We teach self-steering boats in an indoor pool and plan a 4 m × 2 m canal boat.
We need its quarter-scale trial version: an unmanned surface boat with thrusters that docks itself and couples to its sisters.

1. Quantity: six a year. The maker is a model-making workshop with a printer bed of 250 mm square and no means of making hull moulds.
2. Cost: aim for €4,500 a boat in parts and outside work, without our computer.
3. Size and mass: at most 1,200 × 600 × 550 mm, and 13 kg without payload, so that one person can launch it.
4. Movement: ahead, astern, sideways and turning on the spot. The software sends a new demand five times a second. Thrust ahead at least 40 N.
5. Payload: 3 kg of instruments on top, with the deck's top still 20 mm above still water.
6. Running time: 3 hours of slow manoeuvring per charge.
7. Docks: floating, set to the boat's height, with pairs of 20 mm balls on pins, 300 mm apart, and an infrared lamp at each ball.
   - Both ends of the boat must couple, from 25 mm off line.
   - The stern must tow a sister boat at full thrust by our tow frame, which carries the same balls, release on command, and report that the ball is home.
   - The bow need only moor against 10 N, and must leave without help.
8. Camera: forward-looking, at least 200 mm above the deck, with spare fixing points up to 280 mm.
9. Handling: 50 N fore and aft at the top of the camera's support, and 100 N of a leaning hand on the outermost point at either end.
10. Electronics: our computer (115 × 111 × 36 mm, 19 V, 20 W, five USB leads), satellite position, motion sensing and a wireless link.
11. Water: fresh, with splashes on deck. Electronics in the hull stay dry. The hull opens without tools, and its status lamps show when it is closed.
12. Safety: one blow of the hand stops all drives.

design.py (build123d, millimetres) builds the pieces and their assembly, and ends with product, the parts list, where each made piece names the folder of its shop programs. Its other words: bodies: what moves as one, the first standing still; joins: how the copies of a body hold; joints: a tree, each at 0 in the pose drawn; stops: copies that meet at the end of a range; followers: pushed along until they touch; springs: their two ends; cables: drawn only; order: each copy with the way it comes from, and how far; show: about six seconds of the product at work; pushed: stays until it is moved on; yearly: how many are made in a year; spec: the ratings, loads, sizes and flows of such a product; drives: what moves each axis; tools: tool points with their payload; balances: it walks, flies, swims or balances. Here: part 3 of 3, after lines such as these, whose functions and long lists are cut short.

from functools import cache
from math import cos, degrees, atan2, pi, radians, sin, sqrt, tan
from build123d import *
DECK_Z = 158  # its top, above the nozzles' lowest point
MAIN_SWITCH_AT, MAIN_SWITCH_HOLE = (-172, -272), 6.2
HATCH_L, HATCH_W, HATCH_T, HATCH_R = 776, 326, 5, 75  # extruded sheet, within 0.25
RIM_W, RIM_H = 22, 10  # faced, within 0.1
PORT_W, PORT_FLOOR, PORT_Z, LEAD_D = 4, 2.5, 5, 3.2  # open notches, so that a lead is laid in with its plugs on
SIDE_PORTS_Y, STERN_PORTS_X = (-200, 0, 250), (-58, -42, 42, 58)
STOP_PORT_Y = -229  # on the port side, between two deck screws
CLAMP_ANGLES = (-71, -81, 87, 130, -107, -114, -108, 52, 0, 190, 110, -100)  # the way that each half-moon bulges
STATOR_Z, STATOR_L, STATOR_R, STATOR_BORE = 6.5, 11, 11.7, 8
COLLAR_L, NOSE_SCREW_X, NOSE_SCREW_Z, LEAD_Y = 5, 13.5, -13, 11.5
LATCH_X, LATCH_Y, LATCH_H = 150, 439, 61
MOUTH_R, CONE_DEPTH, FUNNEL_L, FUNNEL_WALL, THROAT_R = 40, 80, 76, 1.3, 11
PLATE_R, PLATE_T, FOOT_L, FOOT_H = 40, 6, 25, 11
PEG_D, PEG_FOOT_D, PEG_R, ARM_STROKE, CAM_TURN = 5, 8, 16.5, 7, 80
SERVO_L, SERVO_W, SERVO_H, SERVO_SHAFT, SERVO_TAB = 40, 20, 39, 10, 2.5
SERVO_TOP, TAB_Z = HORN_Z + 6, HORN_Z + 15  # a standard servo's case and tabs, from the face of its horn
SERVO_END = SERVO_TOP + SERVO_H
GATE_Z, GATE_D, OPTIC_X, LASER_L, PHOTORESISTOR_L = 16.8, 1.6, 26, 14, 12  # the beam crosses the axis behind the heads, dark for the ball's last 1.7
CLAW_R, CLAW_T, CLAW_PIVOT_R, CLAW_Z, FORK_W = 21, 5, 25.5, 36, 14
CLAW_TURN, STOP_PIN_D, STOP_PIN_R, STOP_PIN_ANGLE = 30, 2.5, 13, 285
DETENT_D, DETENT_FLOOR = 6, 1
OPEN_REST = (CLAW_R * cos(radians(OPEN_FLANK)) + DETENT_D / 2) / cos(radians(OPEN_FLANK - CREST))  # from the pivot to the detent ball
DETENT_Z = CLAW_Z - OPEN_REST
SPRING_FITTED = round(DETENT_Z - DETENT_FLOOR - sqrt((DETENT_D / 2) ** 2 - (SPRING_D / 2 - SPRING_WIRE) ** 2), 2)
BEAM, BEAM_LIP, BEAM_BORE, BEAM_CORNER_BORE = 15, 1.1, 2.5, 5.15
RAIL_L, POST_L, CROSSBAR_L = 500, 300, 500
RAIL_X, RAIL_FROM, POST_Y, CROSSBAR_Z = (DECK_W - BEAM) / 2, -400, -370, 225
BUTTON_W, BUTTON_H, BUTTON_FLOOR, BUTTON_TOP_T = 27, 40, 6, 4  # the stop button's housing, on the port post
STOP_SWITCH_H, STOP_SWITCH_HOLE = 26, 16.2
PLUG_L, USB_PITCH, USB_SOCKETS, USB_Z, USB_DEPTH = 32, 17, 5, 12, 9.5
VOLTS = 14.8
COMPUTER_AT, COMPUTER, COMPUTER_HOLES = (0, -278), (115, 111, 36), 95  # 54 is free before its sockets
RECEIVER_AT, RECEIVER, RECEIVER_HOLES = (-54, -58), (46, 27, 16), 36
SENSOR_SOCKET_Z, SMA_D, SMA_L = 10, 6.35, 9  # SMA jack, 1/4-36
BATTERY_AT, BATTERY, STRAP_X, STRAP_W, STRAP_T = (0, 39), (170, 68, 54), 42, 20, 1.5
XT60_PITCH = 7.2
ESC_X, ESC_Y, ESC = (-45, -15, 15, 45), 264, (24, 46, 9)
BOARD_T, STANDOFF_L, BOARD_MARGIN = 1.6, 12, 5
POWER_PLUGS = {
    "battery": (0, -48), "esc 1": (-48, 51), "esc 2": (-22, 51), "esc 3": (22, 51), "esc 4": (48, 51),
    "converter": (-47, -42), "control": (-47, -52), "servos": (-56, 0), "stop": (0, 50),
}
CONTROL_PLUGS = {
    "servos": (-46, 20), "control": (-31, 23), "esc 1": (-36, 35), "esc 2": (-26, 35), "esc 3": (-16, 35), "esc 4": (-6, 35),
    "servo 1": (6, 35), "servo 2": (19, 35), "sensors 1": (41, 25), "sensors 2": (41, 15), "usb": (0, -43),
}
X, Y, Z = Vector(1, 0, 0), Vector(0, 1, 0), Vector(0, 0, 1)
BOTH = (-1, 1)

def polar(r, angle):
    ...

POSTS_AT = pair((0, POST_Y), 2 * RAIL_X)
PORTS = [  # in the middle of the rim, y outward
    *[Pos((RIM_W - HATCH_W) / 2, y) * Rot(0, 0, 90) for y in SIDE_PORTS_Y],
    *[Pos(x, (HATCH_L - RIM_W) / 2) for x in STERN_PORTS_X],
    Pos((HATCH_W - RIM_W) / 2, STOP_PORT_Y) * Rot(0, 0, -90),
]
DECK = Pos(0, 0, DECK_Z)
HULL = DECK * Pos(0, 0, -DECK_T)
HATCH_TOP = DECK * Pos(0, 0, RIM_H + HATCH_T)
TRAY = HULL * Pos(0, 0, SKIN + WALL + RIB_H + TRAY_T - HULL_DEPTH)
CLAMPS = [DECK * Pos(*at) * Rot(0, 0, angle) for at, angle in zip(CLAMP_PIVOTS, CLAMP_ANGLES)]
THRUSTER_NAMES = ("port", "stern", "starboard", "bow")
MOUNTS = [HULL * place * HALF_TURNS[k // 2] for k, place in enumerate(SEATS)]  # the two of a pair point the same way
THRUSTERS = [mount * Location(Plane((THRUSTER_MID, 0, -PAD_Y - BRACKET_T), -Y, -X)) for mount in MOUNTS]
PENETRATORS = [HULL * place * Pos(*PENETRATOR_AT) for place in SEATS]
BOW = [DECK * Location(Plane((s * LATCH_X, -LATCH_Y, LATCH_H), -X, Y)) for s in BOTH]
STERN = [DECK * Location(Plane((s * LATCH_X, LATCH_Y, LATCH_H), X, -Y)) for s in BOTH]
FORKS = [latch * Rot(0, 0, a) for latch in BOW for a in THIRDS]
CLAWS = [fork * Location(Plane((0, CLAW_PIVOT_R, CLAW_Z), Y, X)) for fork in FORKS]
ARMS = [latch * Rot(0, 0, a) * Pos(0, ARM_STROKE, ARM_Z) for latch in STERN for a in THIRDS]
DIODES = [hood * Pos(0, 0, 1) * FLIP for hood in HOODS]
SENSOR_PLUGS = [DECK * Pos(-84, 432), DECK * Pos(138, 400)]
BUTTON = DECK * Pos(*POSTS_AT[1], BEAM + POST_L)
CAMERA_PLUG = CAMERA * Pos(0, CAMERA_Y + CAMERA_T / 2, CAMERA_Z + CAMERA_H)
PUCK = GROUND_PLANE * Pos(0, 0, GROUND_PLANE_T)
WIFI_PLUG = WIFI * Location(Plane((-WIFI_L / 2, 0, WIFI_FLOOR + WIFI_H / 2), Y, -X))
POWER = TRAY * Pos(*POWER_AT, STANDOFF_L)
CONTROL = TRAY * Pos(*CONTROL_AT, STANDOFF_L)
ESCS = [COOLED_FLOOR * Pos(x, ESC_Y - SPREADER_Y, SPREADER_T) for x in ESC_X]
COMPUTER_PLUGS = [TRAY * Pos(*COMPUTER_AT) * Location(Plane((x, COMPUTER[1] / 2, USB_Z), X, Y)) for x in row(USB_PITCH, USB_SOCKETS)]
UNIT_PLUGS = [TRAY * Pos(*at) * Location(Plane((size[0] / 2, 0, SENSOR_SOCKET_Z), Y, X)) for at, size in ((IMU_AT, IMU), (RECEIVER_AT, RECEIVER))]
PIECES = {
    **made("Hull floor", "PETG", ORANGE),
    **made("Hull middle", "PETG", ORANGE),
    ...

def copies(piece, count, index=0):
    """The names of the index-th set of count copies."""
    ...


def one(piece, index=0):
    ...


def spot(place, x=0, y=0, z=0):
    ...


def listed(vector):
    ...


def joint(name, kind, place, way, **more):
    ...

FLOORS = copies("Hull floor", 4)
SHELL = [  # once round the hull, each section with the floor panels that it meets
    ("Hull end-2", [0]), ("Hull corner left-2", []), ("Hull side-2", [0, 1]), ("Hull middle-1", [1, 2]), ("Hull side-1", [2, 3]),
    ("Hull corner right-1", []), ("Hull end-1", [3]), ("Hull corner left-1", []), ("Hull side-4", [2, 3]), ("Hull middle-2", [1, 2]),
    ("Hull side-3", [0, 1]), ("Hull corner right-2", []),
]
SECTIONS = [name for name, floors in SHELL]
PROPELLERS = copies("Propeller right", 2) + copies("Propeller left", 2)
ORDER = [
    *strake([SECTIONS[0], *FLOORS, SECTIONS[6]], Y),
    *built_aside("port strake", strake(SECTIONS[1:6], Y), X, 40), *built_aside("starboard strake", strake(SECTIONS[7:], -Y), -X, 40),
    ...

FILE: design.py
JOINS = [
    *[[a, b, "glue"] for a, b in zip(FLOORS, FLOORS[1:])],
    *[[a, b, "glue"] for a, b in zip(SECTIONS, SECTIONS[1:] + SECTIONS[:1])],
    *[[name, FLOORS[k], "glue"] for name, floors in SHELL for k in floors],
    *[["Hull skin-1", name, "glue"] for name in FLOORS + SECTIONS],
    *[["Deck-1", name, "glue"] for name in [*SECTIONS, "Main switch-1", "Vent-1"]],  # screwed, and only bedded in sealant
    ["Button housing-1", "Stop switch-1", "glue"],  # likewise
    *[["Deck-1", screw, "glue"] for screw in copies("Clamp screw", 12)],  # potted watertight once the nut has set the height
    ["Hatch rim-1", "Deck-1", "glue"],
    ["Gasket-1", "Hatch rim-1", "glue"],  # self-adhesive, and left free over the ports so that a plug passes under it
    *[[tie, "Deck-1", "glue"] for tie in copies("Cable tie", len(PORTS))],
    *[[knee, "Hull skin-1", "glue"] for knee in copies("Knee right", 2) + copies("Knee left", 2)],
    # Epoxy round each closed insert seals the skin's cut edge, so that no water reaches the print
    *[[insert, wall, "glue"] for k, section in enumerate(("Hull middle-1", "Hull end-1", "Hull middle-2", "Hull end-2"))
      for insert in copies("Hull insert", 2, k) for wall in (section, "Hull skin-1")],
    *[[insert, one("Funnel", k), "press"] for k in range(4) for insert in copies("Foot insert", 2, k)],  # knurled and melted in
    *[[pin, one("Claw body", k), "glue"] for k in range(2) for pin in copies("Stop pin", 3, k)],
    *[[one(optic, k), one("Guide housing", k), "glue"] for k in range(2) for optic in ("Laser", "Photoresistor")],
    *[[one("Diode hood", i), held, "glue"] for i in range(8) for held in (one("Funnel", 2 + i // 4), one("Photodiode", i))],
    *[[one("Tape", k), one("Funnel", 2 + k), "glue"] for k in range(2)],  # wound tight, it fuses to itself
    # Adhesive pads that peel off hold one half of each connector, and the aerials
    *[[plug, "Deck-1", "glue"] for plug in copies("Harness plug", 2)],
    ["Ground plane-1", "Hatch-1", "glue"], ["Satellite antenna-1", "Ground plane-1", "glue"],
    ["Wifi cradle-1", "Hatch-1", "glue"], ["Wifi adapter-1", "Wifi cradle-1", "glue"],
    # USB plugs are held by their retention springs
    ["Camera plug-1", "Camera-1", "press"], ["Wifi plug-1", "Wifi adapter-1", "press"],
    ["Sensor plug-1", "Inertial unit-1", "press"], ["Sensor plug-2", "Satellite receiver-1", "press"],
    *[[plug, "Computer-1", "press"] for plug in copies("Computer plug", USB_SOCKETS)],
    ["Heat spreader-1", FLOORS[-1], "glue"],  # bedded all over in a heat-conducting, elastic adhesive
    *[[esc, "Heat spreader-1", "glue"] for esc in copies("Speed controller", 4)],  # thermal tape
    *[[strap, held, "tie"] for strap in copies("Strap", 2) for held in ("Battery-1", "Tray-1")],  # closed by hook and loop
]

# Harness
# 14.8 V battery, 60 A, with its own protection: leads of 6 mm2 and an XT60 plug to the power board. It is taken out to be charged.
# Full, it gives 16.8 V: speed controllers, converter, relay coils and the boards' regulators are rated for 18 V,
# and the microcontroller reads the battery's voltage and holds the motors to 12 V.
# Main switch, on deck: two cores to the battery's protection board (1 mA), which cuts the pack off at its own terminals.
# Thruster rails, 14.8 V, 21 and 19 A: each has a 30 A fuse and a 35 A relay, and feeds two speed controllers by XT30 leads of 1.5 mm2.
# Servo rail, 6 V, 5 A: the control board's regulator is fed from the first thruster rail by a 5 A fuse and an XT30 lead;
# three cores run, by the socket's connector, to each servo (2.3 A stalled).
# Stop switch, on a camera post: a lead of two cores to the power board; it opens both relay coils (0.2 A) and so cuts all four thrusters and both servos.
# The microcontroller sees the servos' feed drop, and holds all six at rest until the computer arms them again.
# Auxiliary rail, 14.8 V, 10 A fuse: leads to the converter (19 V, 3 A, for the computer) and to the microcontroller.
# Logic rail, 5 V, 0.1 A, from the microcontroller module: eight cores to each stern socket's laser.
# Motors, 11.5 A each: three cores of 1 mm2 from a 30 A speed controller, whose pulse comes from the control board.
# USB, 5 V, from the computer: microcontroller, inertial unit, satellite receiver, camera, Wi-Fi. A coaxial lead feeds the puck.
# Endurance: 80% of 222 Wh lasts 3 hours at 59 W, which is 32 for the electronics and 27 for the thrusters (about 3 N from each).


def cable(d, colour, *corners, sweep=3.3, on_hatch=0):
    """Straight runs between the corners, which are rounded to sweep diameters where there is room."""
    points = [Vector(c) for c in corners]
    runs = [b - a for a, b in zip(points, points[1:])]
    ways = [run.normalized() for run in runs]
    need = [0, *[sweep * d * tan(radians(a.get_angle(b)) / 2) for a, b in zip(ways, ways[1:])], 0]
    share = [min(1, (run.length - 0.5) / (a + b)) for run, a, b in zip(runs, need, need[1:])]
    stations = [(points[0], ways[0])]
    for k in range(1, len(runs)):
        reach = need[k] * min(share[k - 1], share[k])
        stations += [(points[k] - ways[k - 1] * reach, ways[k - 1]), (points[k] + ways[k] * reach, ways[k])]
    stations.append((points[-1], ways[-1]))
    return {"d": d, "finish": f"{colour} rubber", "through": [["hatch" if k < on_hatch else "hull", listed(p), listed(w)] for k, (p, w) in enumerate(stations)]}


def on(place, *points):
    return [spot(place, *point) for point in points]


def from_plug(board_place, at, height, pin=0):
    """Straight up from a plug on a board, to a height over the tray."""
    return on(board_place, (at[0] + pin, at[1], BOARD_T), (at[0] + pin, at[1], height - STANDOFF_L))


def from_usb(plug):
    return on(plug, (0, 0, PLUG_L), (0, 0, PLUG_L + 14))


def usb_socket(k, height):
    tail, corner = from_usb(COMPUTER_PLUGS[k])
    return [corner + Z * (height - USB_Z), corner, tail]


def side_port(k, outside, inside):
    return on(DECK, *[(depth - HATCH_W / 2, SIDE_PORTS_Y[k], PORT_Z) for depth in (-outside, RIM_W + inside)])


def stern_port(x, outside):
    return on(DECK, *[(x, HATCH_L / 2 - depth, PORT_Z) for depth in (-outside, RIM_W + 20)])


def thruster_cables(k):
    esc = (3, 2, 0, 1)[k]
    x, end, level = ESC_X[esc], ESC[1] / 2, ESC[2] / 2
    rise = ESC_Y + end + 18
    inside = (
        on(TRAY, (x, rise, 50), (150, 324, 56)), on(TRAY, (x, rise, 42)),
        on(TRAY, (x, rise, 50), (-150, 324, 56)), on(TRAY, (x, rise, 42), (-128, 334, 42), (-128, -345, 42)),
    )[k]
    past_nozzle = on(MOUNTS[k], (50, -46, -16)) if k > 1 else []
    motor = cable(5, "black", *on(ESCS[esc], (0, end, level), (0, rise - ESC_Y, level)), *inside, *on(PENETRATORS[k], (0, 0, 33), (0, 0, -23)),
                  *past_nozzle, *on(THRUSTERS[k], (0, 30, -30), (0, LEAD_Y, -9), (0, LEAD_Y, STATOR_Z)))
    supply = [
        cable(2.5, colour, *from_plug(POWER, POWER_PLUGS[f"esc {esc + 1}"], 44, s * 2.5), *on(ESCS[esc], (s * 6, -end - 12, 53), (s * 6, -end - 12, level), (s * 6, -end, level)))
        for s, colour in ((1, "red"), (-1, "black"))
    ]
    pulse = cable(1.6, "white", *from_plug(CONTROL, CONTROL_PLUGS[f"esc {esc + 1}"], 38), *on(TRAY, (3 * esc - 100, -10, 38), (3 * esc - 100, ESC_Y - end - 7 - 3 * esc, 26)),
                  *on(ESCS[esc], (0, -end - 7 - 3 * esc, 35), (0, -end - 7 - 3 * esc, level), (0, -end, level)))
    return [motor, *supply, pulse]


def socket_cables(k):
    s, latch, plug = BOTH[k], STERN[k], SENSOR_PLUGS[k]
    into_plug = on(plug, (s * 20, 0, 17), (s * 20, 0, 5), (s * 13, 0, 5))
    round_side = lambda side: on(latch, (side * 54, -20, 8)) if (side, s) == (1, -1) else on(latch, (side * (55 + 9 * s), -44, 32))
    round_cone = lambda i: [spot(latch, *polar(31, a), -21) for a in range(90 * i, 90 + 45 * s, 45 if 90 * i < 90 + 45 * s else -45)]
    servo_lead = [*on(latch, (0, -SERVO_SHAFT - 3, SERVO_END - 5), (0, -26, SERVO_END - 5)), *on(DECK, (-108, 403, 9))[k:], *into_plug]
    return [
        *[cable(1.3, colour, *[corner + lay * 0.7 for corner in servo_lead], sweep=7) for colour, lay in (("#6b4226", X - Y), ("#a8452c", Y - Z), ("#c99642", Z - X))],
        cable(LEAD_D, "black", *on(plug, (-s * 13, -3, 5), (-s * 15, -3, 5)), *on(DECK, (96, 402, 6))[:k], *stern_port(STERN_PORTS_X[3 * k], (40, 15)[k]),
              *on(TRAY, (s * 106, 304, 64), (s * 106, -44, 64)), *reversed(from_plug(CONTROL, CONTROL_PLUGS[f"servo {k + 1}"], 46))),
        cable(LEAD_D, "black", *on(plug, (-s * 13, 3, 5), (-s * 20, 3, 5)), *on(DECK, (96, 407, 8))[:k], *stern_port(STERN_PORTS_X[1 + k], (46, 20)[k]),
              *on(TRAY, (s * 100, 295, 64), (s * 100, -54, 66)), *reversed(from_plug(CONTROL, CONTROL_PLUGS[f"sensors {k + 1}"], 52))),
        *[cable(1.4, "black", *on(latch, (side * (OPTIC_X + length), 0, GATE_Z), (side * 50, 0, GATE_Z)), *round_side(side), *into_plug, sweep=10)
          for side, length in ((-1, LASER_L), (1, PHOTORESISTOR_L))],
        *[cable(1.2, "black", spot(DIODES[4 * k + i], z=-4), *round_cone(i), *on(latch, (-s * 30, 30, -19), (-s * 56, 22, -8)), *round_side(-s), *into_plug, sweep=14) for i in range(4)],
    ]


CABLES = [
    *[cable(5.5, colour, *on(TRAY, (BATTERY[0] / 2, y, 20), (x, y, 20), (x, 110, height)), *reversed(from_plug(POWER, POWER_PLUGS["battery"], height, s * XT60_PITCH / 2)))
      for s, colour, x, y, height in ((1, "red", 104, 40, 50), (-1, "black", 111, 28, 57))],
    *[cable(1.4, "red", *on(HULL * Pos(*MAIN_SWITCH_AT), (0, s * 3, -14), (0, s * 3, -19), (36, s * 3, -19)),
            *on(TRAY, (s - 136, -100, 48), (s - 116, 30 - s * 2, 30), (-BATTERY[0] / 2, 30 - s * 2, 24))) for s in BOTH],
    *[cable(2, colour, *from_plug(POWER, POWER_PLUGS["converter"], 63, s * 2.5), *on(TRAY, (62 + s * 3, -92, 58), (62 + s * 3, -92, 10), (62 + s * 3, -110, 10)))
      for s, colour in ((1, "red"), (-1, "black"))],
    *[cable(2, colour, *from_plug(POWER, POWER_PLUGS[feed], height, s * 2.5), *reversed(from_plug(CONTROL, CONTROL_PLUGS[feed], height, s * pin)))
      for feed, height, pin in (("control", 59, 2), ("servos", 67, 2.5)) for s, colour in ((1, "red"), (-1, "black"))],
    cable(LEAD_D, "red", *on(BUTTON, (0, 0, BUTTON_H - 20), (0, 0, 8.5), (-26, 0, 8.5)),
          *on(DECK, (200, POST_Y, PORT_Z), (200, STOP_PORT_Y, PORT_Z), (HATCH_W / 2 - RIM_W - 20, STOP_PORT_Y, PORT_Z)),
          spot(TRAY, 130, 190, 48), *reversed(from_plug(POWER, POWER_PLUGS["stop"], 50))),  # stop switch
    cable(3.5, "black", *on(TRAY, (50, -160, 10), (50, -170, 10), (46, -187, 22), (46, COMPUTER_AT[1] + COMPUTER[1] / 2, 22))),  # 19 V
    *[lead for k in range(4) for lead in thruster_cables(k)],
    *socket_cables(0), *socket_cables(1),
    cable(LEAD_D, "#8d8583", spot(CAMERA_PLUG, z=PLUG_L), *on(DECK, (0, -363, 304), (-32, -326, 304), (-72, -287, 165), (-150, -232, 85), (-190, -200, 40)),
          *side_port(0, 28, 30), *usb_socket(1, 50), sweep=7),  # camera
    cable(LEAD_D, "black", *from_usb(WIFI_PLUG),
          *on(DECK, (-136, 250, 19), (-182, 290, 18)), *side_port(2, 20, 18), *on(TRAY, (-123, -150, 54)), *usb_socket(0, 44), sweep=4.5, on_hatch=6),  # Wi-Fi
    cable(LEAD_D, "black", *on(PUCK, (0, 23, 4), (0, 50, 4)), *on(DECK, (-45, 92, 20), (-88, 78, 18), (-135, 106, 18), (-186, 70, 18)), *side_port(1, 26, 22),
          *on(TRAY * Pos(*RECEIVER_AT, SENSOR_SOCKET_Z), (-60, 0, 0), (-RECEIVER[0] / 2 - SMA_L, 0, 0)), sweep=8, on_hatch=10),  # satellite antenna
    cable(3, "blue", *on(CONTROL * Pos(*CONTROL_PLUGS["usb"]), (0, 0, 7), (0, -PLUG_L - 12, 7), (0, -PLUG_L - 12, 36)), *usb_socket(2, 36)),  # microcontroller
    cable(3, "black", *from_usb(UNIT_PLUGS[0]), spot(TRAY, 70, -76, 36), *usb_socket(4, 36)),  # inertial unit
    cable(3, "black", *from_usb(UNIT_PLUGS[1]), spot(TRAY, 17, -100, 36), *usb_socket(3, 36)),  # satellite receiver
]

PROPELLER_JOINTS = [f"{name} propeller" for name in THRUSTER_NAMES]
PORT, STERN_PROP, STARBOARD, BOW_PROP = PROPELLER_JOINTS
CLAMPS_OPEN = {f"clamp {k + 1}": (out - CLAMP_ANGLES[k] + 180) % 360 - 180 for k, out in enumerate([180] * 4 + [0] * 4 + [270] * 2 + [90] * 2)}
DETENT_RANGE = [round(OPEN_REST - CLAW_R - DETENT_D / 2, 2), 0]
CAM_JOINTS, CLAW_JOINTS = ["cam 1", "cam 2"], [f"claw {k + 1}" for k in range(6)]

product = {
    "name": "Roboat, quarter-scale autonomous surface boat with four docking sockets",
    "yearly": 6,
    "pieces": PIECES,
    "bodies": {
        "hull": ["Deck-1"],
        **{name: [PROPELLERS[k], *[one(p, k) for p in ("Rotor", "Shaft", "Collar", "Set screw")], *copies("Propeller screw", 2, k)] for k, name in enumerate(PROPELLER_JOINTS)},
        **{name: [one("Cam disk", k), one("Servo output", k), *copies("Disk screw", 2, k)] for k, name in enumerate(CAM_JOINTS)},
        **{f"arm {k + 1}": [one("Socket arm", k)] for k in range(6)},
        **{name: [one("Claw", k)] for k, name in enumerate(CLAW_JOINTS)},
        **{f"detent {k + 1}": [one("Detent ball", k)] for k in range(6)},
        **{f"clamp {k + 1}": [one("Clamp", k)] for k in range(12)},
        "hatch": ["Hatch-1", "Ground plane-1", "Satellite antenna-1", "Wifi cradle-1", "Wifi adapter-1", "Wifi aerial-1", "Wifi plug-1"],
    },
    "joins": JOINS,
    "joints": [
        *[joint(name, "hinge", place, Z) for name, place in zip(PROPELLER_JOINTS, THRUSTERS)],
        *[joint(name, "hinge", latch * Pos(0, 0, SERVO_TOP), Z, range=[0, CAM_TURN]) for name, latch in zip(CAM_JOINTS, STERN)],
        *[joint(f"arm {k + 1}", "slide", place * Pos(0, PEG_R), -Y, range=[0, ARM_STROKE]) for k, place in enumerate(ARMS)],
        *[joint(CLAW_JOINTS[k], "hinge", place, -Z, range=[0, CLAW_TURN], holds_by=[one("Detent ball", k), one("Claw", k)]) for k, place in enumerate(CLAWS)],
        *[joint(f"detent {k + 1}", "slide", fork * Pos(0, CLAW_PIVOT_R, DETENT_Z), Z, range=DETENT_RANGE) for k, fork in enumerate(FORKS)],
        *[joint(f"clamp {k + 1}", "hinge", place, Z, holds_by=[one("Clamp O-ring", k), one("Clamp", k)]) for k, place in enumerate(CLAMPS)],
        # The clamps' posts guide the first lift; with the Wi-Fi plug pulled and the puck off its pad, the hatch then goes on up and out astern
        joint("hatch", "slide", HATCH_TOP, Z, range=[0, 10], lifts_off=True, holds_by="hand", after=CLAMPS_OPEN),
    ],
    "stops": [
        *[{"joint": name, "at": at, "between": [one("Claw", k), one("Stop pin", k)]} for k, name in enumerate(CLAW_JOINTS) for at in (0, CLAW_TURN)],
        {"joint": "hatch", "at": 0, "between": ["Hatch-1", "Hatch rim-1"]},
    ],
    "followers": [
        *[{"joint": f"arm {k + 1}", "between": [one("Socket arm", k), one("Cam disk", k // 3)], "pushed": True} for k in range(6)],
        *[{"joint": f"detent {k + 1}", "between": [one("Detent ball", k), one("Claw", k)], "toward": 1} for k in range(6)],
    ],
    "springs": [
        {"copy": one("Detent spring", k), "from": ["hull", listed(spot(fork, 0, CLAW_PIVOT_R, DETENT_FLOOR))], "to": [f"detent {k + 1}", listed(spot(fork, 0, CLAW_PIVOT_R, DETENT_FLOOR + SPRING_FITTED))]}
        for k, fork in enumerate(FORKS)
    ],
    "drives": [
        *[{"joint": name, "by": [one("Stator", k), one("Rotor", k)], "rated": 0.2, "peak": 0.22, "speed": 24000} for k, name in enumerate(PROPELLER_JOINTS)],
        *[{"joint": name, "by": [one("Servo", k), one("Servo output", k)], "rated": 0.54, "peak": 1.6, "speed": 324} for k, name in enumerate(CAM_JOINTS)],
    ],
    "tools": [{"on": "Hatch-1", "at": listed(spot(HATCH_TOP, 0, 90)), "payload_kg": 3}],  # an estimate, which leaves 32 of freeboard
    "balances": True,  # it floats, with 43 of freeboard
    "cables": CABLES,
    "order": ORDER,
    "show": [
        {"move": {PORT: -720, STARBOARD: 720}, "seconds": 1, "steady": True},
        {"move": {PORT: -1080, STARBOARD: 1080, **{name: CLAW_TURN for name in CLAW_JOINTS}}, "seconds": 0.7, "steady": True},  # the dock's balls push the claws shut
        {"move": {PORT: -360, STARBOARD: 360, **{name: 0 for name in CLAW_JOINTS}}, "seconds": 0.9, "steady": True},  # and draw them open
        {"move": {STERN_PROP: -720, BOW_PROP: 720}, "seconds": 1, "steady": True},
        {"move": {name: CAM_TURN for name in CAM_JOINTS}, "seconds": 0.7},
        {"move": {PORT: -1080, STARBOARD: -360, STERN_PROP: -1440, BOW_PROP: 0}, "seconds": 1.2, "steady": True},
        {"move": {name: 0 for name in CAM_JOINTS}, "seconds": 0.7},
    ],
    "spec": {
        "size": [CROSSBAR_L, 2 * (LATCH_Y + PLATE_T + FUNNEL_L), DECK_Z + BEAM + POST_L + BUTTON_H + STOP_SWITCH_H],
        "grams": 11500,  # an estimate: 9.7 kg for the bare boat, and 1.8 for sockets, gantry and aerials
        "volts": VOLTS,
        "run_hours": 3,
        "loads": [  # a hand on a funnel's mouth, a push that pitches the boat by a post, and full thrust
            {"on": "Funnel-1", "newtons": 100, "way": listed(-Z), "at": listed(spot(BOW[0], 0, MOUTH_R, -PLATE_T - FUNNEL_L))},
            {"on": "Post-1", "newtons": 50, "way": listed(Y), "at": listed(spot(DECK, *POSTS_AT[0], BEAM + POST_L))},
            {"on": "Motor base-1", "newtons": 23, "way": listed(-Y), "at": listed(spot(THRUSTERS[0]))},
        ],
    },
}
